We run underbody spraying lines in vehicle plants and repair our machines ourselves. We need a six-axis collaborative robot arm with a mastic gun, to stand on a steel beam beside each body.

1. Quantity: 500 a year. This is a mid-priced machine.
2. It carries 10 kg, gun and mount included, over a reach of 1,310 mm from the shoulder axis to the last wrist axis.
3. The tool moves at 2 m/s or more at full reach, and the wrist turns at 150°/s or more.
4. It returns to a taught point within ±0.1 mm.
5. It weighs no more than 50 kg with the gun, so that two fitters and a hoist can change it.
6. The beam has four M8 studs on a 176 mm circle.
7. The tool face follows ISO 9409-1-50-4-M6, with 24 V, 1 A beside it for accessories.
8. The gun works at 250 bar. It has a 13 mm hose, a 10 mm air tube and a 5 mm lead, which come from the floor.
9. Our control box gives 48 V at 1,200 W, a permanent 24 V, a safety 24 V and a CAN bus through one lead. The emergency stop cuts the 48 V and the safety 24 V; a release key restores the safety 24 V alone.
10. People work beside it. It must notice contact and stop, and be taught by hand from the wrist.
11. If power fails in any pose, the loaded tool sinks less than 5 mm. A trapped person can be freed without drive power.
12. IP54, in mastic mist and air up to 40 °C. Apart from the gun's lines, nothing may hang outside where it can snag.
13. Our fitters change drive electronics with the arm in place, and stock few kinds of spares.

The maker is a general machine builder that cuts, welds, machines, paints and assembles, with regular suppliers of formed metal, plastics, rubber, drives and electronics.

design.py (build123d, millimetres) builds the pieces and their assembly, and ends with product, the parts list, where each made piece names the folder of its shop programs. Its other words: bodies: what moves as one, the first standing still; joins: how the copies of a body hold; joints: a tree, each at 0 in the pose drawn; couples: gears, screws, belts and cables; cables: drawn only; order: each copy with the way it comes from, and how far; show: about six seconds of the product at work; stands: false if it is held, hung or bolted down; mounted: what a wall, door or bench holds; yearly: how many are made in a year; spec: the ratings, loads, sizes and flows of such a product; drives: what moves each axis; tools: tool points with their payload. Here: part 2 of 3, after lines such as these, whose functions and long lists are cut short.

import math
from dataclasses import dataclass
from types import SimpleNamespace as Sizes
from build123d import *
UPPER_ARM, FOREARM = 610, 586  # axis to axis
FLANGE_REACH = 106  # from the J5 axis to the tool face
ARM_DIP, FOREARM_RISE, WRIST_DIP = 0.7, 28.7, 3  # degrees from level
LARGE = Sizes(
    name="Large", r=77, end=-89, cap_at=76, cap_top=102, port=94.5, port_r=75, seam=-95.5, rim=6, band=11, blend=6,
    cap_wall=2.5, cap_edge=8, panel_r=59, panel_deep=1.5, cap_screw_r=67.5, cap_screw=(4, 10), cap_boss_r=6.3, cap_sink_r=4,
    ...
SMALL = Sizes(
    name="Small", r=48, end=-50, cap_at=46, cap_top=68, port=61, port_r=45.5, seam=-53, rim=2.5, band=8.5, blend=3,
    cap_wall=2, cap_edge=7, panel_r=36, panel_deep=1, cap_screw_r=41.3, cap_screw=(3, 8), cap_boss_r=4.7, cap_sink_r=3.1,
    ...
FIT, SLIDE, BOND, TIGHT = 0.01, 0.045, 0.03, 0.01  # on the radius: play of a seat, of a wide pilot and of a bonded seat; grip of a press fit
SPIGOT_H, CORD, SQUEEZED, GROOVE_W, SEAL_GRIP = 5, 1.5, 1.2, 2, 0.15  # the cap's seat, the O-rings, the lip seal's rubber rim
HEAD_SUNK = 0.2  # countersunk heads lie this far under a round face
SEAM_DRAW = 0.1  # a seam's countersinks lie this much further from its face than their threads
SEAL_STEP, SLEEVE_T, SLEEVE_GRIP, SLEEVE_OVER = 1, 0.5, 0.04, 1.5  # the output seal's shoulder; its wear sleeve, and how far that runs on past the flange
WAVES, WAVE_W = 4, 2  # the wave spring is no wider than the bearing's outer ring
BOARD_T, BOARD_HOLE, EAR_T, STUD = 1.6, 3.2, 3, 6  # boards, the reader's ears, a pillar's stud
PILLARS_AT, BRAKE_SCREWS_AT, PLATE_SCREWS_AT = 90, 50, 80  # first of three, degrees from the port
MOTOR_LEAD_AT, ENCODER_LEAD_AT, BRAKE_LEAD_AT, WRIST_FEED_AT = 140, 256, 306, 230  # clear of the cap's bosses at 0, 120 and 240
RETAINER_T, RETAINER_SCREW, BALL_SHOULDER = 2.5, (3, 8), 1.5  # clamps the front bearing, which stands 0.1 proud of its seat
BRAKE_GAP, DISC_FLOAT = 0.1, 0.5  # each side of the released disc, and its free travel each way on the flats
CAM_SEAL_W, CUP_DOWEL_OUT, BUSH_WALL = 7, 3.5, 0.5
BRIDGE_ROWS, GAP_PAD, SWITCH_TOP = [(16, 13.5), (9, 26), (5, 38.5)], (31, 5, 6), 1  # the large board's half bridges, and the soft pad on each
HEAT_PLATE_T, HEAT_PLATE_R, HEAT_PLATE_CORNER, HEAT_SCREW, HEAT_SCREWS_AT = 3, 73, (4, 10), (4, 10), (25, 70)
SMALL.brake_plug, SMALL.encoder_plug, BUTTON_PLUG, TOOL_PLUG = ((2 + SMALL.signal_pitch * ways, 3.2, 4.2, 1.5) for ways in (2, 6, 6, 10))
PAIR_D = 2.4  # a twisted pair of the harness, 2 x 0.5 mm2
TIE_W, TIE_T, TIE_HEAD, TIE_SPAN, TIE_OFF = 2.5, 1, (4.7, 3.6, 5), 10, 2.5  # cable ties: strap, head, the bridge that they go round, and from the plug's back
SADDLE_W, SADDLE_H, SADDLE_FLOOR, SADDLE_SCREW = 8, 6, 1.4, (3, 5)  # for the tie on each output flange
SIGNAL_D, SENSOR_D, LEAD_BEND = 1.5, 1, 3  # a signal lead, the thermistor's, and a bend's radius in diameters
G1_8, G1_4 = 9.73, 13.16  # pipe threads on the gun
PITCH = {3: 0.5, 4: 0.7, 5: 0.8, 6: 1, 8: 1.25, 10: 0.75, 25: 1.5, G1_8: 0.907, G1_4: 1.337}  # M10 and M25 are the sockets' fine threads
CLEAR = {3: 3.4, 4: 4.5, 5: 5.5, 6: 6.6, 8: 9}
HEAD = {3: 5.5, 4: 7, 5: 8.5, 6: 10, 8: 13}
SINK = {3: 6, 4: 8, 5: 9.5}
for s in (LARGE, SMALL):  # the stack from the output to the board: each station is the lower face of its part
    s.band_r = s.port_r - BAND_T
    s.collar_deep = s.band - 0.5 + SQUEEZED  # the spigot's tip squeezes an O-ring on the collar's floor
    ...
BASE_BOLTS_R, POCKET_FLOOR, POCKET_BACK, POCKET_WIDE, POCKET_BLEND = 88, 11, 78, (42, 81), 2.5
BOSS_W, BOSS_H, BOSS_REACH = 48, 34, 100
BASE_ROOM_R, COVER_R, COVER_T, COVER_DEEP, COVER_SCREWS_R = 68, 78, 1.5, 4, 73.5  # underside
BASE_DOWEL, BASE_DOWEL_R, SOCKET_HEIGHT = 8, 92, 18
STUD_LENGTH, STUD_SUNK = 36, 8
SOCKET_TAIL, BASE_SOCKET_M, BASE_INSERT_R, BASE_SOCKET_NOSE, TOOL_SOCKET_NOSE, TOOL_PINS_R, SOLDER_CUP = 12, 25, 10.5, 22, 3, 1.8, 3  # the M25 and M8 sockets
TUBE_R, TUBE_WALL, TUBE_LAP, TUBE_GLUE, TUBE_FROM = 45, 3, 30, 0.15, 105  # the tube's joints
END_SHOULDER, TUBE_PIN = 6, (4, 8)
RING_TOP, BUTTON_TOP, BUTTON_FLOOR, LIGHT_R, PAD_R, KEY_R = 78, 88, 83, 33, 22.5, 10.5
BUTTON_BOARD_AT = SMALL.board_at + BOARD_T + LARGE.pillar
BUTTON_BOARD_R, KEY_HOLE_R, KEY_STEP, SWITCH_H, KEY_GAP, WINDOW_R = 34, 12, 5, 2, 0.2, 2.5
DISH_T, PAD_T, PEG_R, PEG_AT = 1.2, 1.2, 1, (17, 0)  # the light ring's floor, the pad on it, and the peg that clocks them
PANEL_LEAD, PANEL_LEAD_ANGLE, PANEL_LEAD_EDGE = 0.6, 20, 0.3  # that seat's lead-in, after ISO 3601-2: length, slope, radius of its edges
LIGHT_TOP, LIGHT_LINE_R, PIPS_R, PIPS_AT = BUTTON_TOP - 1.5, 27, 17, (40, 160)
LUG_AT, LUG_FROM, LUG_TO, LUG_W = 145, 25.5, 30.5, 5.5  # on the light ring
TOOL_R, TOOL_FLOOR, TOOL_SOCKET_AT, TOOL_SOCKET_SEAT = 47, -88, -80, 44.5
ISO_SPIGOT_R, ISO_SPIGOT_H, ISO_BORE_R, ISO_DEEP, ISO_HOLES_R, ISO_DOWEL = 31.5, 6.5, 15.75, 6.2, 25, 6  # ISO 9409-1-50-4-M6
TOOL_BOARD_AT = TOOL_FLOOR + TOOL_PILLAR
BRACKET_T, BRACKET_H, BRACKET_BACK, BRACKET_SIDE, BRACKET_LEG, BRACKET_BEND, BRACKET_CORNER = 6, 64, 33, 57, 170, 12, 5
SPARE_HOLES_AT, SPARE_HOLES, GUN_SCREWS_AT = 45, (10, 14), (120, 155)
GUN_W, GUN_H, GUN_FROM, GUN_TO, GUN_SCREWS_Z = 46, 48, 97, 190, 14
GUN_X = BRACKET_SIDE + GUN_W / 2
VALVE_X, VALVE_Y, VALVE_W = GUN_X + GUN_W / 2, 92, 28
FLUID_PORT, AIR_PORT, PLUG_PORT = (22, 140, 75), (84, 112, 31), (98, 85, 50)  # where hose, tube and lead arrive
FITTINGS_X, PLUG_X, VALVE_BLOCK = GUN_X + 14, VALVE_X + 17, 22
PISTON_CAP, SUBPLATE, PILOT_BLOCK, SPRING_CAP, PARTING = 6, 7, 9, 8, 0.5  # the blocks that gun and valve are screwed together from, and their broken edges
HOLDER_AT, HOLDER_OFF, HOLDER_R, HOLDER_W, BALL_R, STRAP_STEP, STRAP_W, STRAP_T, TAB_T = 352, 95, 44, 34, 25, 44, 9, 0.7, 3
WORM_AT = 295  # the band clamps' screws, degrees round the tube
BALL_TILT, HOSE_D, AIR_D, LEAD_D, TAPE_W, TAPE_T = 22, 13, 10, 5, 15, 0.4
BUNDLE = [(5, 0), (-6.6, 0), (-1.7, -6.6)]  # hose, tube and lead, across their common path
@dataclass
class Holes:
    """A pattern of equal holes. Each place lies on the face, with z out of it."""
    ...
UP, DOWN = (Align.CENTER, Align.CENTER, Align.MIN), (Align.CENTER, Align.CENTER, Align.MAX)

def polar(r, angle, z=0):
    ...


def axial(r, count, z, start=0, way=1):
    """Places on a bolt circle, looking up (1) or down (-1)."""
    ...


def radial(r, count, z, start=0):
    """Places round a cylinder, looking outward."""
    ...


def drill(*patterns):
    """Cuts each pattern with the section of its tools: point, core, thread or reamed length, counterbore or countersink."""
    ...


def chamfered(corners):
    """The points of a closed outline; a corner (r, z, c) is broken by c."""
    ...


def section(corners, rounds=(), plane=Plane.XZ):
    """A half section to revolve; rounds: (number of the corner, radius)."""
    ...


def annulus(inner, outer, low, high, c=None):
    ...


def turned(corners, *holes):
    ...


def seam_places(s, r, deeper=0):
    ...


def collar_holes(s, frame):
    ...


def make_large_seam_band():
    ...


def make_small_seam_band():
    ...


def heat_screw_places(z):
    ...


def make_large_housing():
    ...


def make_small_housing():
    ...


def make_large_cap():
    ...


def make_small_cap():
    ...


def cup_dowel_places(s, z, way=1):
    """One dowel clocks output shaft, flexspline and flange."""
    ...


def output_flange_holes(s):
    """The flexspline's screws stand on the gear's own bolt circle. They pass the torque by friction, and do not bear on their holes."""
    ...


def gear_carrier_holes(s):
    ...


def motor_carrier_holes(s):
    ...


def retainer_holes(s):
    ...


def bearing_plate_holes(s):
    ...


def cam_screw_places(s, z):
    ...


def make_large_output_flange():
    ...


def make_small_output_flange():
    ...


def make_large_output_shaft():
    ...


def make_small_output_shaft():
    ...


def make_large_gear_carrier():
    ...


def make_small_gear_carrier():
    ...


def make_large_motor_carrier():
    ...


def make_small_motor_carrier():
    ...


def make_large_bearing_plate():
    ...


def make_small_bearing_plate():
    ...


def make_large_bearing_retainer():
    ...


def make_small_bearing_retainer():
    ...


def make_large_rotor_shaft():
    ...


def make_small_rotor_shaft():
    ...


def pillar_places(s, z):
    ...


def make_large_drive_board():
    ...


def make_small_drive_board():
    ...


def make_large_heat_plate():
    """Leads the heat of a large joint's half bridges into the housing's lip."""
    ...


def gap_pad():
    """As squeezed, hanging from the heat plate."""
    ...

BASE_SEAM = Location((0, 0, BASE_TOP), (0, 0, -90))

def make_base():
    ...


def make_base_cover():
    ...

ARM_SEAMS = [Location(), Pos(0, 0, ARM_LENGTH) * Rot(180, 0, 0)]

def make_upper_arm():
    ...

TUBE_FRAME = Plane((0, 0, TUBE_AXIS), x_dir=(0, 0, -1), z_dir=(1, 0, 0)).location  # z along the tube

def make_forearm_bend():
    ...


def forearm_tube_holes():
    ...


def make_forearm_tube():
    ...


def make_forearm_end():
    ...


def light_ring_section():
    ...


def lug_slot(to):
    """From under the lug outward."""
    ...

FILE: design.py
def make_light_ring():
    """A dish for the pad. It plugs into the cap, and is levered out by its lug to reach the cap's screws."""
    with BuildPart() as ring:
        revolve(section(light_ring_section(), [(1, PANEL_LEAD_EDGE), (2, PANEL_LEAD_EDGE)]), Axis.Z)
        with Locations((*PEG_AT, BUTTON_FLOOR)):
            Cone(PEG_R - 0.1, PEG_R, 1.8, align=DOWN)
        with BuildSketch(Plane.XY.offset(LIGHT_TOP - 0.5)):
            with Locations((-(LUG_FROM + LUG_TO) / 2, 0)):
                RectangleRounded(LUG_TO - LUG_FROM, LUG_W, 0.6)
        extrude(amount=BUTTON_TOP - LIGHT_TOP + 0.5, taper=2)
        add(lug_slot(LIGHT_R), mode=Mode.SUBTRACT)
    return ring.part


def make_button_pad():
    floor, top, foot = BUTTON_FLOOR + DISH_T, BUTTON_FLOOR + DISH_T + PAD_T, BUTTON_BOARD_AT + BOARD_T + SWITCH_H + KEY_GAP
    with BuildPart() as pad:
        revolve(section([(0, floor), (PAD_R - 0.2, floor), (PAD_R - 0.25, top), (KEY_R + 1, top), (KEY_R + 0.7, top - 0.4), (KEY_R, top - 0.4), (KEY_R - 0.4, top + 0.5), (0, top + 0.5)]), Axis.Z)
        with Locations((0, -KEY_STEP, foot), (0, KEY_STEP, foot)):  # plungers on the two switches
            Cone(1.2, 1.3, floor - foot, align=UP)
        with Locations(*(polar(PIPS_R, angle, top) for angle in PIPS_AT)):
            Cone(1.2, 0.9, 0.4, align=UP)
    return pad.part


def tool_flange_section():
    s, face, collar = SMALL, -FLANGE_REACH, SMALL.seam - SMALL.band
    return [(0, face + ISO_DEEP), (ISO_BORE_R, face + ISO_DEEP), (ISO_BORE_R, face, 1), (ISO_SPIGOT_R - FIT, face, 1), (ISO_SPIGOT_R - FIT, face + ISO_SPIGOT_H), (TOOL_R, face + ISO_SPIGOT_H, 4), (TOOL_R, collar, 1.5),
            (s.band_r, collar), (s.band_r, s.seam), (s.pilot_r, s.seam, 0.5), (s.pilot_r, s.seam - s.collar_deep), (s.collar_r, s.seam - s.collar_deep), (s.collar_r, TOOL_FLOOR), (0, TOOL_FLOOR)]


def tool_flange_holes():
    return [Holes("tool threads", axial(ISO_HOLES_R, 4, -FLANGE_REACH, 45, -1), 6, 12, "tap", True),
            Holes("tool dowel", axial(ISO_HOLES_R, 1, -FLANGE_REACH, 90, -1), ISO_DOWEL, ISO_DEEP, "ream", True, spare=0.7),
            Holes("pillar threads", pillar_places(SMALL, TOOL_FLOOR), 3, STUD + 1, "tap", True),
            Holes("socket thread", radial(TOOL_R, 1, TOOL_SOCKET_AT), 10, TOOL_R - SMALL.collar_r + 1, "tap", bore=(14, TOOL_R - TOOL_SOCKET_SEAT)),
            *collar_holes(SMALL, Pos(0, 0, SMALL.seam))]


def make_tool_flange():
    return turned(tool_flange_section(), *tool_flange_holes())


# ---------------------------------------------------------------- gun bracket
def bracket_holes():
    """In the foot: x, z, diameter. In the leg: y, z, diameter."""
    foot = [(p.X, p.Y, CLEAR[6]) for p in (polar(ISO_HOLES_R, 45 + 90 * k) for k in range(4))] + [(0, ISO_HOLES_R, ISO_DOWEL + 2 * FIT)]
    spare = [(SPARE_HOLES_AT + way * SPARE_HOLES[0], -5, CLEAR[4]) for way in (-1, 1)] + [(SPARE_HOLES_AT, way * SPARE_HOLES[1] - 5, CLEAR[4]) for way in (-1, 1)]
    return foot, spare + [(y, way * GUN_SCREWS_Z, CLEAR[5]) for y in GUN_SCREWS_AT for way in (-1, 1)]


def make_gun_bracket():
    t, inner = BRACKET_T, BRACKET_SIDE - BRACKET_T
    foot, leg = bracket_holes()
    with BuildPart() as bracket:
        extrude(section([(-BRACKET_BACK, 0), (BRACKET_SIDE, 0), (BRACKET_SIDE, BRACKET_LEG), (inner, BRACKET_LEG), (inner, t), (-BRACKET_BACK, t)], [(1, BRACKET_BEND + t), (4, BRACKET_BEND)], Plane.XY), BRACKET_H / 2, both=True)
        fillet(bracket.edges().filter_by(Axis.Y).group_by(Axis.X)[0] + bracket.edges().filter_by(Axis.X).group_by(Axis.Y)[-1], BRACKET_CORNER)
        drill(*(Holes("foot", [Location((x, 0, z), (90, 0, 0))], d, t) for x, z, d in foot), *(Holes("leg", [Location((BRACKET_SIDE, y, z), (0, 90, 0))], d, t) for y, z, d in leg))
    return bracket.part


# ---------------------------------------------------------------- bought parts of a joint
def circular_spline(s):  # the fine teeth are drawn smooth
    g = s.gear
    return turned(annulus(g.pitch_r + 0.1, g.r, s.spline_at, s.front_at, 0.5), Holes("screws", axial(g.holes_r, g.holes, s.front_at, 180 / g.holes), CLEAR[s.m], g.w))


def flexspline(s):
    g, low = s.gear, s.cup_at
    r, t = g.pitch_r - 0.2, round(0.02 * g.pitch_r, 1)
    return turned([(g.boss_bore_r, low, 0.3), (g.boss_r, low), (g.boss_r, low + t), (r - t / 2, low + t, 3 * t), (r - t / 2, s.spline_at - t), (r, s.spline_at), (r, s.front_at - 0.5), (r - 1.5 * t, s.front_at - 0.5),
                   (r - 1.5 * t, low + 2 * t, 2.5 * t), (g.boss_r, low + 2 * t), (g.boss_r, low + g.boss_t), (g.boss_bore_r, low + g.boss_t, 0.3)],
                  Holes("screws", axial(g.boss_holes_r, g.boss_holes, low, 22.5, -1), CLEAR[g.boss_m], g.boss_t), Holes("dowel", cup_dowel_places(s, low, -1), s.dowel[0] + 2 * FIT, g.boss_t))


def wave_generator(s):  # the cam's ellipse of a few tenths is drawn round
    g, top = s.gear, s.front_at - 0.5
    r, race, ball, hub, end = 0.95 * g.pitch_r, 0.82 * g.pitch_r, 0.06 * g.pitch_r, g.seal_r + 2, s.cam_seal_top - CAM_SEAL_W
    return turned([(s.shaft_bore_r, s.cam_seat), (s.ball.bore_r, s.cam_seat), (s.ball.bore_r, s.cam_seal_top), (g.seal_r, s.cam_seal_top), (g.seal_r, end, 0.5), (hub, end, 0.3), (hub, s.spline_at),
                   (r, s.spline_at, 0.5), (r, top), (race + ball, top), (race + ball, top - 2), (race - ball, top - 2), (race - ball, top), (s.ball.bore_r + 1.4, top),
                   (s.ball.bore_r + 1.4, s.ball_at), (s.ball.bore_r + TIGHT + FIT, s.ball_at, 0.3), (s.ball.bore_r + TIGHT + FIT, s.shaft_at), (s.shaft_bore_r, s.shaft_at)],
                  Holes("screws", cam_screw_places(s, s.cam_seat), CLEAR[3], g.web))


def roller_outer_ring(s):  # the V is the rollers' track
    b = s.roller
    p, h, mid = b.pitch_r + 0.25, 0.707 * b.d, b.w / 2
    return turned([(p, 0), (b.r, 0, b.w / 20), (b.r, b.w, b.w / 20), (p, b.w), (p, mid + h), (p + h, mid), (p, mid - h)],
                  Holes("screws", axial(b.outer_r, b.holes, b.w), CLEAR[s.m], b.w, bore=(SINK[s.m], b.sink)))


def roller_threads(s):
    return Holes("threads", axial(s.roller.inner_r, s.roller.holes, s.roller.w), s.m, s.roller.w, "tap")


def roller_inner_ring(s):  # the row of rollers is drawn as one ridge
    b = s.roller
    p, h, mid = b.pitch_r - 0.25, 0.707 * b.d, b.w / 2
    return turned([(b.bore_r, 0, b.w / 20), (p, 0), (p, mid - h), (b.pitch_r, mid - h), (b.pitch_r + h, mid), (b.pitch_r, mid + h), (p, mid + h), (p, b.w), (b.bore_r, b.w, b.w / 20)], roller_threads(s))


def ball_ring(b, outer):  # the row of balls is drawn as one bead on the inner ring
    pitch, ball = (b.bore_r + b.r) / 2, (b.r - b.bore_r) / 4
    with BuildPart() as ring:
        with BuildSketch(Plane.XZ):
            Polygon(*chamfered(annulus(pitch + 0.6 * ball, b.r, 0, b.w, 0.2 * ball) if outer else annulus(b.bore_r, pitch - 0.6 * ball, 0, b.w, 0.2 * ball)), align=None)
            with Locations((pitch, b.w / 2)):
                Circle(ball + 0.05 * outer, mode=Mode.SUBTRACT if outer else Mode.ADD)
        revolve(axis=Axis.Z)
    return ring.part


def wave_spring(s):
    b = s.ball
    rise = (b.wave - b.wave_t) / 2
    rims = [Edge.make_spline([polar(r, a, rise + rise * math.cos(math.radians(WAVES * a))) for a in range(0, 360, 9)], periodic=True) for r in (b.r - 0.2 - WAVE_W, b.r - 0.2)]
    with BuildPart() as spring:
        extrude(Face.make_surface_from_curves(*rims), amount=b.wave_t, dir=(0, 0, 1))
    return spring.part


def stator_stack(s):
    m = s.motor
    with BuildPart() as stack:
        with BuildSketch(Plane.XY.offset(s.stack_at)):
            Circle(m.r)
            Circle(m.gap_r, mode=Mode.SUBTRACT)
            with PolarLocations(m.gap_r, m.slots):
                Rectangle(2.4, 1.2, mode=Mode.SUBTRACT)
        extrude(amount=m.stack)
    return stack.part


def stator_windings(s):
    m = s.motor
    with BuildPart() as windings:
        for low in (s.stack_at - m.ends, s.stack_at + m.stack):
            revolve(section(annulus(m.gap_r + 1.3, m.r - m.rim, low, low + m.ends, 1)), Axis.Z)
    return windings.part


def rotor_magnets(s):
    m = s.motor
    with BuildPart() as rotor:
        with BuildSketch(Plane.XY.offset(s.stack_at - 2)):
            Circle(m.gap_r - 0.6)
            Circle(m.bore_r, mode=Mode.SUBTRACT)
            with PolarLocations(m.gap_r - 0.6, m.poles):
                Rectangle(m.gap_r - m.bore_r, 0.5, mode=Mode.SUBTRACT)
        extrude(amount=m.stack + 4)
    return rotor.part


def brake_threads(s):
    return Holes("pillars", pillar_places(s, s.reader_at), 3, STUD, "tap")


def brake_body(s):
    """Friction plate, sleeves, armature and coil body, drawn released."""
    b, low = s.brake, s.brake_at
    disc, armature = s.hub_at + 0.2 * b.h, s.hub_at + 0.35 * b.h
    with BuildPart() as body:
        revolve(section(annulus(s.ball.bore_r + 2, b.r, low, s.hub_at - BRAKE_GAP)), Axis.Z)
        revolve(section([(b.seat_r + 3, disc + BRAKE_GAP), (b.r - 0.5, disc + BRAKE_GAP), (b.r - 0.5, armature), (b.r, armature), (b.r, s.reader_at, 0.5), (b.seat_r + 3, s.reader_at)]), Axis.Z)
        with Locations(*axial(b.holes_r, 3, low, BRAKE_SCREWS_AT)):
            Cylinder(b.screw[0] - 0.3, b.h, align=UP)
        drill(Holes("screws", axial(b.holes_r, 3, s.reader_at, BRAKE_SCREWS_AT), CLEAR[b.screw[0]], b.h), brake_threads(s))
        with Locations(Location(polar(b.r, MOTOR_LEAD_AT, low), (0, 0, MOTOR_LEAD_AT))):  # way for the motor's leads
            Box(2 * (b.r - s.lead_r) + s.motor_d + 3.5, s.motor_d + 3.5, b.h, align=UP, mode=Mode.SUBTRACT)
    return body.part


def brake_disc(s):
    b = s.brake
    with BuildPart() as disc:
        revolve(section([(0, s.hub_at), (b.holes_r - b.screw[0] - 0.5, s.hub_at), (b.holes_r - b.screw[0] - 0.5, s.hub_at + 0.2 * b.h), (b.seat_r + 2.5, s.hub_at + 0.2 * b.h), (b.seat_r + 2.5, s.hub_top), (0, s.hub_top)]), Axis.Z)
        with BuildSketch(Plane.XY.offset(s.hub_at)):
            Circle(b.seat_r)
            Rectangle(2 * b.flat, 3 * b.seat_r, mode=Mode.INTERSECT)
        extrude(amount=b.h, mode=Mode.SUBTRACT)
    return disc.part


def motor_encoder_ring(s):
    hub, disc = s.brake.seat_r + 1.5, s.ring_top - 2
    return turned([(s.ring_seat_r, s.flats_top, 0.3), (hub, s.flats_top), (hub, disc), (s.disc_r, disc), (s.disc_r, s.ring_top), (s.ring_seat_r, s.ring_top)])


def output_encoder_ring(s):
    """Its hub is the tail bearing's shoulder."""
    bore, hub, r, low = s.tail.bore_r + TIGHT + BOND, s.tail.bore_r + 0.9, s.ring_seat_r - 0.7, s.reader_at + 0.5
    return turned([(bore, low), (r, low, 0.3), (r, s.ring_top, 0.3), (hub, s.ring_top), (hub, s.tail_at), (bore, s.tail_at)])


def encoder_reader(s):
    """One board over both rings, in a cup with three ears that the pillars clamp. The tail bearing in its top centres it, and keeps the output ring centred under load."""
    inner, outer, face, hole, seat = s.disc_r + 0.8, s.disc_r + 3, s.ring_top + 0.5, s.tail.bore_r + 1.3, s.tail.r + FIT
    with BuildPart() as reader:
        revolve(section([(inner, s.reader_at), (outer, s.reader_at), (outer, face + 3, 0.5), (s.tail.r + 2, face + 3), (s.tail.r + 2, s.tube_top, 0.8), (seat, s.tube_top, 0.3), (seat, s.tail_at - 0.5),
                         (hole, s.tail_at - 0.5), (hole, face), (inner, face)]), Axis.Z)
        with BuildSketch(Plane.XY.offset(s.reader_at)):
            with PolarLocations(s.brake.holes_r, 3, PILLARS_AT):
                Circle(3.5)
                Rectangle(s.brake.holes_r - inner - 0.5, 7, align=(Align.MAX, Align.CENTER))
                Circle(BOARD_HOLE / 2, mode=Mode.SUBTRACT)
        extrude(amount=EAR_T)
    return reader.part


def shaft_seal(shaft_r, r, w, low=0):
    """Open toward the grease, which lies above it."""
    top, mid = low + w, (shaft_r + r) / 2
    return turned([(shaft_r + 1, low), (r + SEAL_GRIP, low), (r + SEAL_GRIP, top, 0.3), (mid + 0.6, top), (mid + 0.6, low + 1), (mid - 0.4, low + 1), (shaft_r + 0.9, top - 0.6), (shaft_r, top - 1.2)])


def lip_seal(s):
    return shaft_seal(s.pilot_r, s.seal_r, s.seal_w, s.seal_at)


def wear_sleeve(s):
    """The lip seal's track, pressed on to the flange's rim."""
    low, top = s.seam + s.rim, s.disc_top + SLEEVE_OVER
    return turned([(s.pilot_r - SLEEVE_T, low, 0.3), (s.pilot_r, low), (s.pilot_r, top, 0.3), (s.pilot_r - SLEEVE_T, top)])


def cam_seal(s):
    """Turns with the wave generator on the output shaft, and keeps the gear's grease out of the rotor's bore."""
    return shaft_seal(s.tube_r, s.gear.seal_r, CAM_SEAL_W)


def o_ring(bore):
    with BuildPart() as ring:
        Torus((bore + CORD) / 2, CORD / 2)
    return ring.part


def seam_ring_bore(s):
    return 2 * (s.pilot_r - CORD)


def cap_ring_bore(s):
    return round(2 * (s.cap_in_r - 0.1 - SQUEEZED) - 0.3, 1)


# ---------------------------------------------------------------- standard parts
def screw(m, length, head="cap"):
    top = {"cap": m, "button": 0.55 * m, "flat": 0}[head]
    crown = {"cap": [(m / 2, 0), (HEAD[m] / 2, 0), (HEAD[m] / 2, top, m / 10)], "button": [(m / 2, 0), (0.95 * m, 0), (0.9 * m, 0.2 * m), (0.45 * m, top)], "flat": [(m / 2, -0.62 * m), (1.12 * m, 0)]}[head]
    with BuildPart() as part:
        revolve(section([(0, -length), (m / 2, -length, m / 10), *crown, (0, top)]), Axis.Z)
        with BuildSketch(Plane.XY.offset(top)):
            RegularPolygon(m * (0.4 if head == "cap" else 0.32), 6, major_radius=False)
        extrude(amount=-0.4 * m, mode=Mode.SUBTRACT)
    return part.part


def dowel(d, length):
    return turned([(0, 0), (d / 2, 0, d / 10), (d / 2, length, d / 10), (0, length)])


def pillar(length, flats=5.5):
    undercut = 1.5 * PITCH[3]
    with BuildPart() as part:
        revolve(section([(0, 0), (0.59 * flats, 0, 0.08 * flats), (0.59 * flats, length, 0.08 * flats), (0, length)]), Axis.Z)
        with BuildSketch():
            RegularPolygon(flats / 2, 6, major_radius=False, rotation=30)
        extrude(amount=length, mode=Mode.INTERSECT)
        revolve(section([(0, -STUD), (1.5, -STUD, 0.6 * PITCH[3]), (1.5, -undercut), (1.5 - 0.65 * PITCH[3], -undercut), (1.5 - 0.65 * PITCH[3], 0), (0, 0)]), Axis.Z)
        drill(Holes("thread", [Pos(0, 0, length)], 3, STUD))
    return part.part


def cable_bush(hole_r, length=6):
    """Slit, so that it opens over a lead that is already laid."""
    with BuildPart() as bush:
        revolve(section([(hole_r - BUSH_WALL, -length, 0.15), (hole_r - BOND, -length, 0.15), (hole_r - BOND, 0), (hole_r + 0.8, 0), (hole_r + 0.8, 0.6), (hole_r - BUSH_WALL, 0.6, 0.4)]), Axis.Z, 355)
    return bush.part


def cores(s):
    """A harness across, as diameter and place: the 48 V core and the ground core, with the two twisted pairs between them."""
    spread = math.sqrt((s.power_d + PAIR_D) ** 2 - PAIR_D ** 2) / 2
    return [(s.power_d, (spread, 0)), (s.power_d, (-spread, 0)), (PAIR_D, (0, PAIR_D / 2)), (PAIR_D, (0, -PAIR_D / 2))]


def cable_tie(s):
    """Drawn tight round the harness, which lies along x on z = 0, and round the board or saddle under it."""
    with BuildSketch(Plane.YZ) as held:
        with Locations((0, -BOARD_T / 2)):
            RectangleRounded(TIE_SPAN + 0.2, BOARD_T, 0.1)
        for d, (across, up) in cores(s):
            with Locations((across, PAIR_D + up)):
                Circle(d / 2)
        make_hull()
    with BuildPart() as tie:
        with BuildSketch(Plane.YZ):
            add(held.sketch_local)
            offset(amount=TIE_T)
        extrude(amount=TIE_W / 2, both=True)
        with Locations((0, TIE_SPAN / 2 + TIE_T, 0.3)):
            Box(*TIE_HEAD, align=UP)
        extrude(held.sketch, TIE_HEAD[0], both=True, mode=Mode.SUBTRACT)
    return tie.part


def make_tie_saddle():
    with BuildPart() as saddle:
        Box(SADDLE_W, TIE_SPAN, SADDLE_H, align=UP)
        fillet(saddle.edges().filter_by(Axis.Y).group_by(Axis.Z)[-1], 1)
        with Locations((0, 0, SADDLE_H - BOARD_T)):  # the tie passes over the screw's head
            Box(TIE_W + 1, TIE_SPAN, TIE_T + 0.3, align=DOWN, mode=Mode.SUBTRACT)
        drill(Holes("screw", [Pos(0, 0, SADDLE_H)], CLEAR[SADDLE_SCREW[0]], SADDLE_H, bore=(SINK[SADDLE_SCREW[0]], SADDLE_H - SADDLE_FLOOR)))
    return saddle.part


def make_nut():
    with BuildPart() as nut:
        with BuildSketch():
            RegularPolygon(6.5, 6, major_radius=False)
        extrude(amount=6.8)
        revolve(section([(4, 0), (7.6, 0, 1), (7.6, 6.8, 1), (4, 6.8)]), Axis.Z, mode=Mode.INTERSECT)
    return nut.part


def socket(size):
    """A board socket with its mouth up, and a slot for the plug's key."""
    wide, thick, long, _ = size
    with BuildPart() as part:
        Box(thick, wide, long, align=UP)
        with Locations((0, 0, long / 3)):
            Box(thick - 1.2, wide - 1.2, long, align=UP, mode=Mode.SUBTRACT)
            Box(thick, 1.2, long, align=(Align.MIN, Align.CENTER, Align.MIN), mode=Mode.SUBTRACT)
    return part.part


def plug(size):
    """With round edges: a harness plug passes the bushed shafts and the base's cable way."""
    wide, thick, long, out = size
    with BuildPart() as part:
        for less, amount in ((0.4, out), (1.3, -long * 2 / 3)):
            with BuildSketch(Plane.XY.offset(long)):
                RectangleRounded(thick - less, wide - less, 0.4 * (thick - less))
            extrude(amount=amount)
        with Locations((0, 0, long)):
            Box(thick / 2 - 0.2, 1.1, long * 2 / 3, align=(Align.MIN, Align.CENTER, Align.MAX))
    return part.part


def make_base_socket():
    """The shell, seated on z = 0."""
    r = BASE_SOCKET_M / 2
    return turned([(BASE_INSERT_R, -SOCKET_TAIL), (r, -SOCKET_TAIL, 0.5), (r, 0), (r + 3, 0), (r + 3, 5, 0.4), (r, 5), (r, BASE_SOCKET_NOSE, 0.5), (BASE_INSERT_R, BASE_SOCKET_NOSE)])


def make_base_socket_insert():
    r, top = BASE_INSERT_R, BASE_SOCKET_NOSE - 0.5
    with BuildPart() as insert:
        revolve(section([(0, -SOCKET_TAIL), (r - BOND, -SOCKET_TAIL), (r - BOND, 8), (r - 1.5, 8), (r - 1.5, top), (0, top)]), Axis.Z)
        drill(Holes("power contacts", axial(4.5, 2, top, 90), 4, 12), Holes("signal contacts", axial(5.5, 2, top, 20) + axial(5.5, 2, top, -20), 1, 10))
        with Locations((r - 1.5, 0, top)):  # keyway
            Box(2, 2, 24, mode=Mode.SUBTRACT)
    return insert.part


def make_tool_socket():
    return turned([(4, -SOCKET_TAIL), (5, -SOCKET_TAIL), (5, 0), (6.5, 0), (6.5, TOOL_SOCKET_NOSE, 0.4), (4, TOOL_SOCKET_NOSE)])


def tool_pin_places():
    return [Location(), *axial(TOOL_PINS_R, 7, 0, 270)]


def make_tool_socket_insert():
    with BuildPart() as insert:
        revolve(section([(0, -SOCKET_TAIL), (4 - BOND, -SOCKET_TAIL), (4 - BOND, TOOL_SOCKET_NOSE - 7), (2.7, TOOL_SOCKET_NOSE - 7), (2.7, TOOL_SOCKET_NOSE - 0.5), (0, TOOL_SOCKET_NOSE - 0.5)]), Axis.Z)
        with Locations((0, 2.7, TOOL_SOCKET_NOSE)):  # keyway of the A coding
            Box(0.9, 0.7, 14, mode=Mode.SUBTRACT)
        with Locations(*tool_pin_places()):
            Cylinder(0.53, 3 * SOCKET_TAIL, mode=Mode.SUBTRACT)
    return insert.part


def make_tool_socket_contacts():
    low, top = -SOCKET_TAIL - SOLDER_CUP, TOOL_SOCKET_NOSE - 0.8
    with BuildPart() as contacts:
        with Locations(*tool_pin_places()):
            add(turned([(0, low + 2.2), (0.32, low + 2.2), (0.32, low), (0.5, low), (0.5, top), (0.32, top), (0.32, top - 7), (0, top - 7)]))
    return contacts.part


# ---------------------------------------------------------------- gun and hose holder, bought
def along_y(x, y, z):
    return Location((x, y, z), (-90, 0, 0))


def along_x(x, y, z):
    return Location((x, y, z), (0, 90, 0))


def valve_screw_places(x):
    return [along_x(x, GUN_FROM + 10, z) for z in (-12, 6)]


def gun_threads():
    return [Holes("mounting", [Location((BRACKET_SIDE, y, way * GUN_SCREWS_Z), (0, -90, 0)) for y in GUN_SCREWS_AT for way in (-1, 1)], 5, 10, "tap"),
            Holes("valve", valve_screw_places(VALVE_X), 4, 12, "tap"),
            Holes("mastic", [Pos(FITTINGS_X, FLUID_PORT[1], GUN_H / 2)], G1_4, 11, "tap"), Holes("air", [Pos(FITTINGS_X, AIR_PORT[1], GUN_H / 2)], G1_8, 8, "tap")]

def block(*size):
    with BuildPart() as part:
        Box(*size, align=Align.MIN)
        chamfer(part.edges(), PARTING)
    return part.part


def hexagon(place, r, length):
    with BuildPart() as part:
        with BuildSketch(Plane(place)):
            RegularPolygon(r, 6)
        extrude(amount=length)
    return part.part


def make_spray_gun():
    """Piston cap with its needle stop toward the arm, fluid head and nozzle away from it, filter cap below."""
    with BuildPart() as gun:
        for start, end in ((GUN_FROM, GUN_FROM + PISTON_CAP), (GUN_FROM + PISTON_CAP, GUN_TO)):
            with BuildPart() as body:
                with BuildSketch(Plane(along_y(GUN_X, start, 0))):
                    RectangleRounded(GUN_W, GUN_H, 3)
                extrude(amount=end - start)
                chamfer(body.edges().filter_by(Axis.Y, reverse=True), PARTING)
        add(hexagon(along_y(GUN_X, GUN_FROM, 0), 10, -9))
        with Locations(along_y(GUN_X, GUN_FROM, 0)):
            Cylinder(13, 3, align=DOWN)
            Cylinder(6, 19, align=DOWN)
            with GridLocations(GUN_W - 11, GUN_H - 11, 2, 2):
                Cylinder(3.5, 3, align=DOWN)
        with BuildSketch(Plane(along_y(GUN_X, GUN_FROM - 3, 0))):
            with GridLocations(GUN_W - 11, GUN_H - 11, 2, 2):
                RegularPolygon(1.5, 6, major_radius=False)
        extrude(amount=2, mode=Mode.SUBTRACT)
        add(hexagon(along_y(GUN_X, GUN_FROM - 19, 0), 2.9, 4), mode=Mode.SUBTRACT)
        add(along_y(GUN_X, GUN_TO, 0) * turned([(0, 0), (16, 0), (16, 16, 2), (9, 16), (5, 28), (1, 28), (1, 24), (0, 24)]))
        with Locations((GUN_X + 8, FLUID_PORT[1], 1 - GUN_H / 2)):
            Cylinder(20, 19, align=DOWN)
        chamfer(gun.edges().group_by(Axis.Z)[0], 4)
        drill(*gun_threads())
    return gun.part


def plug_thread():
    return Holes("plug", [Location((PLUG_X, VALVE_Y, PLUG_PORT[2]), (90, 0, 0))], 3, 8, "tap")


def make_gun_valve():
    with BuildPart() as valve:
        for corner, size in (((0, 0, -23), (SUBPLATE, 30, 42)), ((SUBPLATE, 0, -23), (VALVE_W - SUBPLATE, 30, 42)),
                             ((VALVE_W, 4, -19), (VALVE_BLOCK - SPRING_CAP, VALVE_BLOCK, 32)), ((VALVE_W + VALVE_BLOCK - SPRING_CAP, 5, -18), (SPRING_CAP, VALVE_BLOCK - 2, 30)),
                             ((SUBPLATE, 0, 19), (VALVE_W - SUBPLATE, 26, PILOT_BLOCK)), ((SUBPLATE, 0, 19 + PILOT_BLOCK), (VALVE_W - SUBPLATE, 26, 40 - PILOT_BLOCK))):  # the last is the coil
            add(Pos(VALVE_X, VALVE_Y, 0) * Pos(corner) * block(*size))
        with Locations(along_y(VALVE_X + 16, VALVE_Y, -2)):
            Cylinder(8, 3, align=DOWN)
            Cylinder(4.5, 12, mode=Mode.SUBTRACT)  # exhaust
            with Locations((-7, -12), (7, 12)):
                add(screw(3, 2, "button"))
        drill(plug_thread(), Holes("screws", valve_screw_places(VALVE_X + VALVE_W + VALVE_BLOCK), CLEAR[4], VALVE_W + VALVE_BLOCK))
    return valve.part


def plug_screw_hole():
    deep = 2 * (VALVE_Y - PLUG_PORT[1])
    return Holes("screw", [plug_thread().places[0] * Pos(0, 0, deep)], CLEAR[3], deep, bore=(SINK[3], 3))


def make_valve_plug():
    x, y, z = PLUG_PORT
    with BuildPart() as part:
        with Locations((PLUG_X, y, z)):
            Box(22, 2 * (VALVE_Y - y), 22)
        fillet(part.edges().filter_by(Axis.Y), 6)
        with Locations(along_x(x, y, z)):
            Cylinder(5, 14, align=UP)
        drill(plug_screw_hole())
    return part.part


def make_fluid_swivel():
    x, y, z = FLUID_PORT
    with BuildPart() as swivel:
        add(along_x(x, y, z) * turned([(0, 0), (8.5, 0, 1), (8.5, 38, 1), (5.5, 38), (5.5, FITTINGS_X - x), (0, FITTINGS_X - x)]))
        with BuildSketch(Plane(along_x(x + 4, y, z))):  # the ferrule's crimp
            with PolarLocations(8.5, 8):
                Rectangle(1.2, 2.5)
        extrude(amount=28, mode=Mode.SUBTRACT)
        add(hexagon(along_x(x + 41, y, z), 9.5, 18))
        for low in (0, 22):  # the adapter, and the swivel's nut
            add(hexagon(Location((FITTINGS_X, y, GUN_H / 2 + low), (0, 0, 30)), 9.5, 10))
        add(Pos(FITTINGS_X, y, GUN_H / 2) * turned([(0, -9), (G1_4 / 2, -9), (G1_4 / 2, 0), (7.5, 0), (7.5, z - GUN_H / 2 + 8, 1.5), (0, z - GUN_H / 2 + 8)]))
    return swivel.part


def make_air_elbow():
    x, y, z = AIR_PORT
    with BuildPart() as elbow:
        with Locations(along_x(x, y, z)):
            Cylinder(6.3, FITTINGS_X - x, align=UP)
        add(Pos(FITTINGS_X, y, GUN_H / 2) * turned([(0, -6), (G1_8 / 2, -6), (G1_8 / 2, 0), (7, 0), (7, 15, 1.5), (0, 15)]))
        add(hexagon(Location((FITTINGS_X, y, GUN_H / 2), (0, 0, 30)), 8.7, 4))
    return elbow.part


def make_hose_holder():
    """In the tube's frame: a flanged ring for the ball, on a saddle whose two tabs lie under the straps."""
    w, r = HOLDER_W / 2, HOLDER_R
    with BuildPart() as holder:
        with BuildSketch(Plane.XY.offset(HOLDER_AT)):
            with Locations((-HOLDER_OFF / 2 - 10, 0)):
                Rectangle(HOLDER_OFF - 40, 56)
            Circle(TUBE_R, mode=Mode.SUBTRACT)
        extrude(amount=w - 2, both=True)
        with BuildSketch(Plane.XY.offset(HOLDER_AT)):
            add(saddle_tab())
        extrude(amount=(STRAP_STEP + STRAP_W) / 2 + 1, both=True)
        add(Pos(-HOLDER_OFF, 0, HOLDER_AT) * turned([(0, -w), (r, -w, 1), (r, 4 - w), (r - 6, 4 - w), (r - 6, w - 4), (r, w - 4), (r, w, 1), (0, w)]))
        with Locations((-HOLDER_OFF, 0, HOLDER_AT)):
            with PolarLocations(r - 5, 3, 120, 180):  # hinge, catch and screw lugs
                Box(9, 12, HOLDER_W - 2)
            add(radial(r - 0.5, 1, 0, 240)[0] * screw(4, 6, "button"))
            Sphere(BALL_R, mode=Mode.SUBTRACT)
            add(turned([(0, -w), (BALL_R - 1, -w), (BALL_R - 6, 4 - w), (BALL_R - 6, w - 4), (BALL_R - 1, w), (0, w)]), mode=Mode.SUBTRACT)
    return holder.part


def saddle_tab(more=0):
    with BuildSketch() as tab:
        Circle(TUBE_R + TAB_T + more)
        with Locations((-TUBE_R, 0)):
            Rectangle(TUBE_R, 24 + 2 * more, mode=Mode.INTERSECT)
        Circle(TUBE_R, mode=Mode.SUBTRACT)
    return tab.sketch


def make_hose_ball():
    with BuildPart() as ball:
        Sphere(BALL_R - 0.1)
        Cylinder(12, 3 * BALL_R, mode=Mode.SUBTRACT)
    return ball.part


def make_hose_tape():
    """Turns of tape, drawn tight from hose to tube to lead."""
    def loop(more):
        rounds = [(Vector(place), d / 2 + more) for place, d in zip(BUNDLE, (HOSE_D, AIR_D, LEAD_D))]
        pairs = list(zip(rounds, rounds[1:] + rounds[:1]))
        leans = [math.degrees(math.atan2((b - a).Y, (b - a).X) - math.acos((r - q) / (b - a).length)) for (a, r), (b, q) in pairs]
        with BuildSketch() as sketch:
            with BuildLine():
                for ((a, r), (b, q)), before, lean in zip(pairs, leans[-1:] + leans, leans):
                    CenterArc(a, r, before, (lean - before) % 360)
                    Line(a + polar(r, lean), b + polar(q, lean))
            make_face()
        return sketch.sketch
    with BuildPart() as tape:
        extrude(loop(TAPE_T), TAPE_W / 2, both=True)
        extrude(loop(0), TAPE_W, both=True, mode=Mode.SUBTRACT)
    return tape.part


def make_band_clamp():
    """A worm-drive band round the tube and the saddle's tab."""
    def loop(more):
        tube, tab = TUBE_R + more, TUBE_R + TAB_T + more
        leave = 165 - math.degrees(math.acos(tube / tab))
        with BuildSketch() as sketch:
            with BuildLine():
                ThreePointArc(polar(tube, -leave), (tube, 0), polar(tube, leave))
                Line(polar(tube, leave), polar(tab, 165))
                ThreePointArc(polar(tab, 165), (-tab, 0), polar(tab, -165))
                Line(polar(tab, -165), polar(tube, -leave))
            make_face()
        return sketch.sketch
    with BuildPart() as clamp:
        extrude(loop(STRAP_T), STRAP_W / 2, both=True)
        with Locations(Plane(polar(TUBE_R + 4.5, WORM_AT), z_dir=polar(1, WORM_AT - 90)).location):
            Cylinder(4.2, 20)
            Cylinder(3, 16, align=UP)
        extrude(loop(0), STRAP_W, both=True, mode=Mode.SUBTRACT)
    return clamp.part


# ---------------------------------------------------------------- where everything stands
# AT: each joint's housing. OUT: its output, which is fast to the piece that its spigot enters.
SIZE = [LARGE] * 3 + [SMALL] * 3
AT, OUT = [None] * 6, [None] * 6
BASE = Pos(0, 0, STUD_SUNK)  # the beam's face
AT[0] = OUT[0] = BASE * BASE_SEAM * Pos(0, 0, -LARGE.seam)
OUT[1] = AT[0] * LARGE.port_frame * Pos(0, 0, -LARGE.seam)
AT[1] = OUT[1] * Rot(0, 0, 90 + ARM_DIP)
ARM = AT[1] * LARGE.port_frame
AT[2] = ARM * ARM_SEAMS[1] * LARGE.port_frame.inverse()
OUT[2] = AT[2] * Rot(0, 0, FOREARM_RISE - ARM_DIP)
BEND = OUT[2] * Pos(0, 0, LARGE.seam)
TUBE = BEND * TUBE_FRAME
WRIST_SEAM = TUBE * Pos(0, 0, FOREARM - SMALL.port) * Rot(180, 0, 0)
AT[3] = WRIST_SEAM * SMALL.port_frame.inverse()
for j, turn in ((3, FOREARM_RISE + WRIST_DIP), (4, 180), (5, 180 + WRIST_DIP)):
    OUT[j] = AT[j] * Rot(0, 0, turn)
    if j < 5:
        AT[j + 1] = OUT[j] * Pos(0, 0, SMALL.seam) * SMALL.port_frame.inverse()
GUN = OUT[5] * Pos(0, 0, -FLANGE_REACH) * Rot(-90, 0, 0)
LARGE.at, LARGE.out, SMALL.at, SMALL.out = AT[:3], OUT[:3], AT[3:], OUT[3:]
LARGE.seams = [BASE * BASE_SEAM, AT[0] * LARGE.port_frame, ARM, AT[2] * LARGE.port_frame, BEND]
SMALL.seams = [WRIST_SEAM] + [frame * Pos(0, 0, SMALL.seam) for frame in SMALL.out]
HERE = [Location()]
BALL = TUBE * Pos(-HOLDER_OFF, 0, HOLDER_AT) * Rot(-BALL_TILT, 0, 0)


def station(at, along, across, frame=BASE):
    """A place on a bundle's path: z along it, x from the air tube to the mastic hose, or from the ground core to the 48 V core."""
    z, x = Vector(along).normalized(), Vector(across)
    return frame * Plane(at, x_dir=x - z * x.dot(z), z_dir=z).location


TAPES = [station((-363, -406, 9), (0.2, 0.55, 0.8), (-1, 0, 0)), station((-347, -197, 217), (0.05, 0.9, 0.4), (1, 0, -0.3)), station((-102, -76, 530), (0.8, 0.6, 0), (0, 0, 1))]


def rising_r(s, d):
    """Where a lead comes up between the board's edge and the housing's lip."""
    return s.lip_r - d / 2 - 0.4


def at_edge(s, size, d, angle, face, side=1):
    """A socket that lies on a board's face, or under it, with its mouth outward and room for its lead to bend."""
    at = polar(rising_r(s, d) - LEAD_BEND * d - sum(size[2:]), angle, face + side * size[1] / 2)
    return Plane(at, x_dir=(0, 0, side), z_dir=polar(1, angle)).location


def upright(s, size, d, angle, face):
    """A socket that stands on the board, so that its plug goes in from above and is gripped over the housing's lip. Its lead arches over to the board's edge."""
    return Location(polar(rising_r(s, d) - 2 * LEAD_BEND * d, angle, face), (0, 0, angle + 180))


def lying(size, x, face):
    """A harness socket on a board's face; the back of its plug looks along x, and lies there."""
    return Plane((x - sum(size[2:]), 0, face + size[1] / 2), x_dir=(0, 0, 1), z_dir=(1, 0, 0)).location


for s, lead_socket in ((LARGE, upright), (SMALL, at_edge)):  # places in a joint's frame
    s.board_top = s.board_at + BOARD_T
    s.harness_places = [lying(s.harness, x, s.board_top) for x in (-s.bore_plug_x, s.port_plug_x)]
    s.tie_places = [Pos(TIE_OFF - s.bore_plug_x, 0, s.board_top)]
    s.roller_place = Pos(0, 0, s.roller_at + s.roller.w) * Rot(180, 0, 0)
    s.cam_seal_places = axial(0, 1, s.cam_seal_top, 0, -1)
    s.bush_places = axial(0, 1, s.face, 0, -1) + axial(0, 1, s.tube_top)
    s.motor_place = lead_socket(s, s.motor_plug, s.wire_d, MOTOR_LEAD_AT, s.board_top)
    s.brake_place = lead_socket(s, s.brake_plug, SIGNAL_D, BRAKE_LEAD_AT, s.board_top)
    s.encoder_place = lead_socket(s, s.encoder_plug, SIGNAL_D, ENCODER_LEAD_AT, s.board_top)
WRIST_FEED_TURN = Rot(0, 0, WRIST_FEED_AT - 180)
WRIST_FEED_PLACE = WRIST_FEED_TURN * lying(SMALL.harness, -LARGE.bore_plug_x, LARGE.board_top)
LARGE.tie_places += [Pos(LARGE.port_plug_x + TIE_OFF, 0, LARGE.board_top), WRIST_FEED_TURN * LARGE.tie_places[0]]
WIRING = [LARGE] * 2 + [SMALL] * 4  # the harness in each joint's shaft
FEEDS = [frame * WRIST_FEED_TURN if j == 2 else frame for j, frame in enumerate(AT)]  # its plug lies on -x of these
for s in (LARGE, SMALL):  # the ties round each size of harness: joint, what they go round, place
    s.ties = [tie for j in range(6) if WIRING[j] is s for tie in ((j, "board", FEEDS[j] * SIZE[j].tie_places[0]), (j, "saddle", OUT[j] * SIZE[j].saddle_place * Pos(0, 0, SADDLE_H)))]
LARGE.ties += [(j, "board", frame * LARGE.tie_places[1]) for j, frame in enumerate(LARGE.at)]
SADDLES = [frame * s.saddle_place for frame, s in zip(OUT, SIZE)]
BUTTON_LEAD_FROM, BUTTON_LEAD_TO = 282, 300
BUTTON_PLACES = [at_edge(SMALL, BUTTON_PLUG, SIGNAL_D, BUTTON_LEAD_FROM, SMALL.board_at + BOARD_T), at_edge(SMALL, BUTTON_PLUG, SIGNAL_D, BUTTON_LEAD_TO, BUTTON_BOARD_AT, -1)]
TOOL_HARNESS_PLACE, TOOL_IO_PLACE = lying(SMALL.harness, 0, TOOL_BOARD_AT + BOARD_T), Plane((-20, 4, TOOL_BOARD_AT - TOOL_PLUG[1] / 2), x_dir=(0, 0, -1), z_dir=(0, 1, 0)).location
TOOL_SOCKET = OUT[5] * radial(TOOL_SOCKET_SEAT, 1, TOOL_SOCKET_AT)[0]
BASE_SOCKET = BASE * radial(BOSS_REACH - 1, 1, SOCKET_HEIGHT, 180)[0]


def copies(part, frames, places=HERE):
    return [frame * place * part for frame in frames for place in places]


def at_z(*heights):
    return [Pos(0, 0, z) for z in heights]


def seated(holes):
    """Where the heads bear on a pattern of holes."""
    return [place * Pos(0, 0, -holes.bore[1] if holes.bore else -HEAD_SUNK if holes.sink else 0) for place in holes.places]


if __name__ == "__main__":
    assembly = Compound(children=[
        BASE * make_base(),  # Base-1
        BASE * Pos(0, 0, COVER_DEEP - COVER_T) * make_base_cover(),  # Base cover-1
        *copies(screw(3, 6, "button"), [BASE], axial(COVER_SCREWS_R, 6, COVER_DEEP - COVER_T, 30, -1)),  # Cover screw
        BASE_SOCKET * make_base_socket(),  # Base socket-1
        BASE_SOCKET * make_base_socket_insert(),  # Base socket insert-1
        *copies(turned([(0, -STUD_LENGTH), (4, -STUD_LENGTH), (4, 0, 0.6), (0, 0)]), axial(BASE_BOLTS_R, 4, STUD_LENGTH, 45)),  # Base stud
        *copies(turned(annulus(4.2, 8, 0, 1.6)), [BASE], axial(BASE_BOLTS_R, 4, POCKET_FLOOR, 45)),  # Base washer
        *copies(make_nut(), [BASE], axial(BASE_BOLTS_R, 4, POCKET_FLOOR + 1.6, 45)),  # Base nut
        ARM * make_upper_arm(),  # Upper arm-1
        BEND * make_forearm_bend(),  # Forearm bend-1
        TUBE * make_forearm_tube(),  # Forearm tube-1
        WRIST_SEAM * make_forearm_end(),  # Forearm end-1
        *copies(dowel(*TUBE_PIN), [TUBE], [place * Pos(0, 0, -TUBE_PIN[1]) for h in forearm_tube_holes() for place in h.places]),  # Tube pin
        *copies(make_large_housing(), LARGE.at),  # Large housing
        *copies(make_large_cap(), LARGE.at),  # Large cap
        *copies(screw(*LARGE.cap_screw), LARGE.at, axial(LARGE.cap_screw_r, 3, LARGE.seat_top + LARGE.cap_wall)),  # Large cap screw
        *copies(o_ring(cap_ring_bore(LARGE)), LARGE.at, at_z(LARGE.cap_at + SPIGOT_H / 2)),  # Large cap O-ring
        *copies(make_large_gear_carrier(), LARGE.at),  # Large gear carrier
        *copies(screw(LARGE.m, LARGE.carrier_screw), LARGE.at, seated(gear_carrier_holes(LARGE)[0])),  # Large cartridge screw
        *copies(dowel(*LARGE.dowel), LARGE.at, axial(LARGE.carrier_screws_r, 1, LARGE.ledge - LARGE.dowel[1] / 3, 180)),  # Large cartridge dowel
        *copies(screw(LARGE.m, LARGE.gear_screw), LARGE.at, seated(gear_carrier_holes(LARGE)[2])),  # Large gear screw
        *copies(circular_spline(LARGE), LARGE.at[:2]),  # Large circular spline
        AT[2] * circular_spline(LARGE),  # Elbow circular spline-1
        *copies(o_ring(2 * LARGE.gear.r), LARGE.at, at_z(LARGE.spline_at + LARGE.gear.w / 2)),  # Large gear O-ring
        *copies(make_large_motor_carrier(), LARGE.at),  # Large motor carrier
        *copies(stator_stack(LARGE), LARGE.at),  # Large stator stack
        *copies(stator_windings(LARGE), LARGE.at),  # Large stator windings
        *copies(make_large_bearing_plate(), LARGE.at),  # Large bearing plate
        *copies(cable_bush(bearing_plate_holes(LARGE)[1].d / 2), LARGE.at, seated(bearing_plate_holes(LARGE)[1])),  # Large lead bush
        *copies(screw(*LARGE.plate_screw, "flat"), LARGE.at, seated(motor_carrier_holes(LARGE)[1])),  # Large plate screw
        *copies(ball_ring(LARGE.ball, True), LARGE.at, at_z(LARGE.ball_at, LARGE.rear_ball_at)),  # Large ball bearing outer ring
        *copies(ball_ring(LARGE.ball, False), LARGE.at, at_z(LARGE.ball_at, LARGE.rear_ball_at)),  # Large ball bearing inner ring
        *copies(make_large_bearing_retainer(), LARGE.at),  # Large bearing retainer
        *copies(screw(*RETAINER_SCREW, "flat"), LARGE.at, retainer_holes(LARGE).places),  # Large retainer screw
        *copies(wave_spring(LARGE), LARGE.at, at_z(LARGE.brake_at - LARGE.ball.wave)),  # Large wave spring
        *copies(make_large_rotor_shaft(), LARGE.at),  # Large rotor shaft
        *copies(rotor_magnets(LARGE), LARGE.at),  # Large rotor magnets
        *copies(wave_generator(LARGE), LARGE.at[:2]),  # Large wave generator
        AT[2] * wave_generator(LARGE),  # Elbow wave generator-1
        *copies(screw(3, LARGE.cam_screw), LARGE.at, cam_screw_places(LARGE, LARGE.cam_seat)),  # Large cam screw
        *copies(cam_seal(LARGE), LARGE.at, LARGE.cam_seal_places),  # Large cam seal
        *copies(brake_body(LARGE), LARGE.at),  # Large brake body
        *copies(brake_disc(LARGE), LARGE.at),  # Large brake disc
        *copies(screw(*LARGE.brake.screw), LARGE.at, axial(LARGE.brake.holes_r, 3, LARGE.reader_at, BRAKE_SCREWS_AT)),  # Large brake screw
        *copies(motor_encoder_ring(LARGE), LARGE.at),  # Large motor encoder ring
        *copies(output_encoder_ring(LARGE), LARGE.out),  # Large output encoder ring
        *copies(encoder_reader(LARGE), LARGE.at),  # Large encoder reader
        *copies(ball_ring(LARGE.tail, True), LARGE.at, at_z(LARGE.tail_at)),  # Large tail bearing outer ring
        *copies(ball_ring(LARGE.tail, False), LARGE.out, at_z(LARGE.tail_at)),  # Large tail bearing inner ring
        *copies(pillar(LARGE.pillar), LARGE.at, pillar_places(LARGE, LARGE.reader_at + EAR_T)),  # Large pillar
        *copies(make_large_drive_board(), LARGE.at, at_z(LARGE.board_at)),  # Large drive board
        *copies(screw(3, 6), LARGE.at, pillar_places(LARGE, LARGE.board_at + BOARD_T)),  # Large board screw
        *copies(socket(LARGE.harness), LARGE.at, LARGE.harness_places),  # Large harness socket
        *copies(plug(LARGE.harness), LARGE.at[:2], LARGE.harness_places),  # Large harness plug
        AT[2] * LARGE.harness_places[1] * plug(LARGE.harness),  # Large harness plug-5
        AT[2] * WRIST_FEED_PLACE * socket(SMALL.harness),  # Wrist feed socket-1
        AT[2] * WRIST_FEED_PLACE * plug(SMALL.harness),  # Wrist feed plug-1
        *copies(make_large_heat_plate(), LARGE.at, at_z(LARGE.seat_top)),  # Large heat plate
        *copies(gap_pad(), LARGE.at, [Pos(*row, LARGE.seat_top) for row in BRIDGE_ROWS]),  # Large gap pad
        *copies(screw(*HEAT_SCREW), LARGE.at, heat_screw_places(LARGE.seat_top + HEAT_PLATE_T)),  # Large heat plate screw
        *copies(socket(LARGE.motor_plug), LARGE.at, [LARGE.motor_place]),  # Large motor socket
        *copies(plug(LARGE.motor_plug), LARGE.at, [LARGE.motor_place]),  # Large motor plug
        *copies(socket(LARGE.brake_plug), LARGE.at, [LARGE.brake_place]),  # Large brake socket
        *copies(plug(LARGE.brake_plug), LARGE.at, [LARGE.brake_place]),  # Large brake plug
        *copies(socket(LARGE.encoder_plug), LARGE.at, [LARGE.encoder_place]),  # Large encoder socket
        *copies(plug(LARGE.encoder_plug), LARGE.at, [LARGE.encoder_place]),  # Large encoder plug
        *copies(make_large_output_shaft(), LARGE.out),  # Large output shaft
        *copies(cable_bush(LARGE.bore_r), LARGE.out, LARGE.bush_places),  # Large cable bush
        *copies(flexspline(LARGE), LARGE.out[:2]),  # Large flexspline
        OUT[2] * flexspline(LARGE),  # Elbow flexspline-1
        *copies(dowel(LARGE.dowel[0], LARGE.cup_dowel), LARGE.out, cup_dowel_places(LARGE, LARGE.cup_at - CUP_DOWEL_OUT)),  # Large cup dowel
        *copies(roller_outer_ring(LARGE), LARGE.at, [LARGE.roller_place]),  # Large roller bearing outer ring
        *copies(roller_inner_ring(LARGE), LARGE.out, [LARGE.roller_place]),  # Large roller bearing inner ring
        *copies(screw(LARGE.m, LARGE.roller_screw), LARGE.at, axial(LARGE.roller.outer_r, LARGE.roller.holes, LARGE.roller_at + LARGE.roller.sink, 0, -1)),  # Large roller bearing screw
        *copies(lip_seal(LARGE), LARGE.at),  # Large lip seal
        *copies(make_large_output_flange(), LARGE.out),  # Large output flange
        *copies(wear_sleeve(LARGE), LARGE.out),  # Large wear sleeve
        *copies(screw(LARGE.m, LARGE.flange_screw), LARGE.out, seated(output_flange_holes(LARGE)[0])),  # Large flange screw
        *copies(screw(LARGE.gear.boss_m, LARGE.cup_screw), LARGE.out, seated(output_flange_holes(LARGE)[1])),  # Large flexspline screw
        *copies(dowel(*LARGE.dowel), LARGE.seams, [Pos(LARGE.dowel_r, 0, -LARGE.dowel[1] * 2 / 3)]),  # Large seam dowel
        *copies(screw(*LARGE.seam_screw, "flat"), LARGE.seams, seam_places(LARGE, LARGE.band_r - HEAD_SUNK + SEAM_DRAW)),  # Large seam screw
        *copies(o_ring(seam_ring_bore(LARGE)), LARGE.seams, at_z(SQUEEZED / 2 - LARGE.collar_deep)),  # Large seam O-ring
        *copies(make_large_seam_band(), LARGE.seams),  # Large seam band
        *copies(make_small_housing(), SMALL.at),  # Small housing
        *copies(make_small_cap(), SMALL.at[:2]),  # Small cap
        *copies(screw(*SMALL.cap_screw), SMALL.at[:2], axial(SMALL.cap_screw_r, 3, SMALL.seat_top + SMALL.cap_wall)),  # Small cap screw
        *copies(o_ring(cap_ring_bore(SMALL)), SMALL.at, at_z(SMALL.cap_at + SPIGOT_H / 2)),  # Small cap O-ring
        *copies(make_small_gear_carrier(), SMALL.at),  # Small gear carrier
        *copies(screw(SMALL.m, SMALL.carrier_screw), SMALL.at, seated(gear_carrier_holes(SMALL)[0])),  # Small cartridge screw
        *copies(dowel(*SMALL.dowel), SMALL.at, axial(SMALL.carrier_screws_r, 1, SMALL.ledge - SMALL.dowel[1] / 3, 180)),  # Small cartridge dowel
        *copies(screw(SMALL.m, SMALL.gear_screw), SMALL.at, seated(gear_carrier_holes(SMALL)[2])),  # Small gear screw
        *copies(circular_spline(SMALL), SMALL.at),  # Small circular spline
        *copies(o_ring(2 * SMALL.gear.r), SMALL.at, at_z(SMALL.spline_at + SMALL.gear.w / 2)),  # Small gear O-ring
        *copies(make_small_motor_carrier(), SMALL.at),  # Small motor carrier
        *copies(stator_stack(SMALL), SMALL.at),  # Small stator stack
        *copies(stator_windings(SMALL), SMALL.at),  # Small stator windings
        *copies(make_small_bearing_plate(), SMALL.at),  # Small bearing plate
        *copies(cable_bush(bearing_plate_holes(SMALL)[1].d / 2), SMALL.at, seated(bearing_plate_holes(SMALL)[1])),  # Small lead bush
        *copies(screw(*SMALL.plate_screw, "flat"), SMALL.at, seated(motor_carrier_holes(SMALL)[1])),  # Small plate screw
        *copies(ball_ring(SMALL.ball, True), SMALL.at, at_z(SMALL.ball_at, SMALL.rear_ball_at)),  # Small ball bearing outer ring
        *copies(ball_ring(SMALL.ball, False), SMALL.at, at_z(SMALL.ball_at, SMALL.rear_ball_at)),  # Small ball bearing inner ring
        *copies(make_small_bearing_retainer(), SMALL.at),  # Small bearing retainer
        *copies(screw(*RETAINER_SCREW, "flat"), SMALL.at, retainer_holes(SMALL).places),  # Small retainer screw
        *copies(wave_spring(SMALL), SMALL.at, at_z(SMALL.brake_at - SMALL.ball.wave)),  # Small wave spring
        *copies(make_small_rotor_shaft(), SMALL.at),  # Small rotor shaft
        *copies(rotor_magnets(SMALL), SMALL.at),  # Small rotor magnets
        *copies(wave_generator(SMALL), SMALL.at),  # Small wave generator
        *copies(screw(3, SMALL.cam_screw), SMALL.at, cam_screw_places(SMALL, SMALL.cam_seat)),  # Small cam screw
        *copies(cam_seal(SMALL), SMALL.at, SMALL.cam_seal_places),  # Small cam seal
        *copies(brake_body(SMALL), SMALL.at),  # Small brake body
        *copies(brake_disc(SMALL), SMALL.at),  # Small brake disc
        *copies(screw(*SMALL.brake.screw), SMALL.at, axial(SMALL.brake.holes_r, 3, SMALL.reader_at, BRAKE_SCREWS_AT)),  # Small brake screw
        *copies(motor_encoder_ring(SMALL), SMALL.at),  # Small motor encoder ring
        *copies(output_encoder_ring(SMALL), SMALL.out),  # Small output encoder ring
        *copies(encoder_reader(SMALL), SMALL.at),  # Small encoder reader
        *copies(ball_ring(SMALL.tail, True), SMALL.at, at_z(SMALL.tail_at)),  # Small tail bearing outer ring
        *copies(ball_ring(SMALL.tail, False), SMALL.out, at_z(SMALL.tail_at)),  # Small tail bearing inner ring
        *copies(pillar(SMALL.pillar), SMALL.at, pillar_places(SMALL, SMALL.reader_at + EAR_T)),  # Small pillar
        *copies(make_small_drive_board(), SMALL.at, at_z(SMALL.board_at)),  # Small drive board
        *copies(screw(3, 6), SMALL.at[:2], pillar_places(SMALL, SMALL.board_at + BOARD_T)),  # Small board screw
        *copies(socket(SMALL.harness), SMALL.at, SMALL.harness_places),  # Small harness socket
        *copies(plug(SMALL.harness), SMALL.at, SMALL.harness_places),  # Small harness plug
        *copies(socket(SMALL.motor_plug), SMALL.at, [SMALL.motor_place]),  # Small motor socket
        *copies(plug(SMALL.motor_plug), SMALL.at, [SMALL.motor_place]),  # Small motor plug
        *copies(socket(SMALL.brake_plug), SMALL.at, [SMALL.brake_place]),  # Small brake socket
        *copies(plug(SMALL.brake_plug), SMALL.at, [SMALL.brake_place]),  # Small brake plug
        *copies(socket(SMALL.encoder_plug), SMALL.at, [SMALL.encoder_place]),  # Small encoder socket
        *copies(plug(SMALL.encoder_plug), SMALL.at, [SMALL.encoder_place]),  # Small encoder plug
        *copies(make_small_output_shaft(), SMALL.out),  # Small output shaft
        *copies(cable_bush(SMALL.bore_r), SMALL.out, SMALL.bush_places),  # Small cable bush
        *copies(flexspline(SMALL), SMALL.out),  # Small flexspline
        *copies(dowel(SMALL.dowel[0], SMALL.cup_dowel), SMALL.out, cup_dowel_places(SMALL, SMALL.cup_at - CUP_DOWEL_OUT)),  # Small cup dowel
        *copies(roller_outer_ring(SMALL), SMALL.at, [SMALL.roller_place]),  # Small roller bearing outer ring
        *copies(roller_inner_ring(SMALL), SMALL.out, [SMALL.roller_place]),  # Small roller bearing inner ring
        *copies(screw(SMALL.m, SMALL.roller_screw), SMALL.at, axial(SMALL.roller.outer_r, SMALL.roller.holes, SMALL.roller_at + SMALL.roller.sink, 0, -1)),  # Small roller bearing screw
        *copies(lip_seal(SMALL), SMALL.at),  # Small lip seal
        *copies(make_small_output_flange(), SMALL.out),  # Small output flange
        *copies(wear_sleeve(SMALL), SMALL.out),  # Small wear sleeve
        *copies(screw(SMALL.m, SMALL.flange_screw), SMALL.out, seated(output_flange_holes(SMALL)[0])),  # Small flange screw
        *copies(screw(SMALL.gear.boss_m, SMALL.cup_screw), SMALL.out, seated(output_flange_holes(SMALL)[1])),  # Small flexspline screw
        *copies(dowel(*SMALL.dowel), SMALL.seams, [Pos(SMALL.dowel_r, 0, -SMALL.dowel[1] * 2 / 3)]),  # Small seam dowel
        *copies(screw(*SMALL.seam_screw, "flat"), SMALL.seams, seam_places(SMALL, SMALL.band_r - HEAD_SUNK + SEAM_DRAW)),  # Small seam screw
        *copies(o_ring(seam_ring_bore(SMALL)), SMALL.seams, at_z(SQUEEZED / 2 - SMALL.collar_deep)),  # Small seam O-ring
        *copies(make_small_seam_band(), SMALL.seams),  # Small seam band
        *copies(make_tie_saddle(), SADDLES),  # Tie saddle
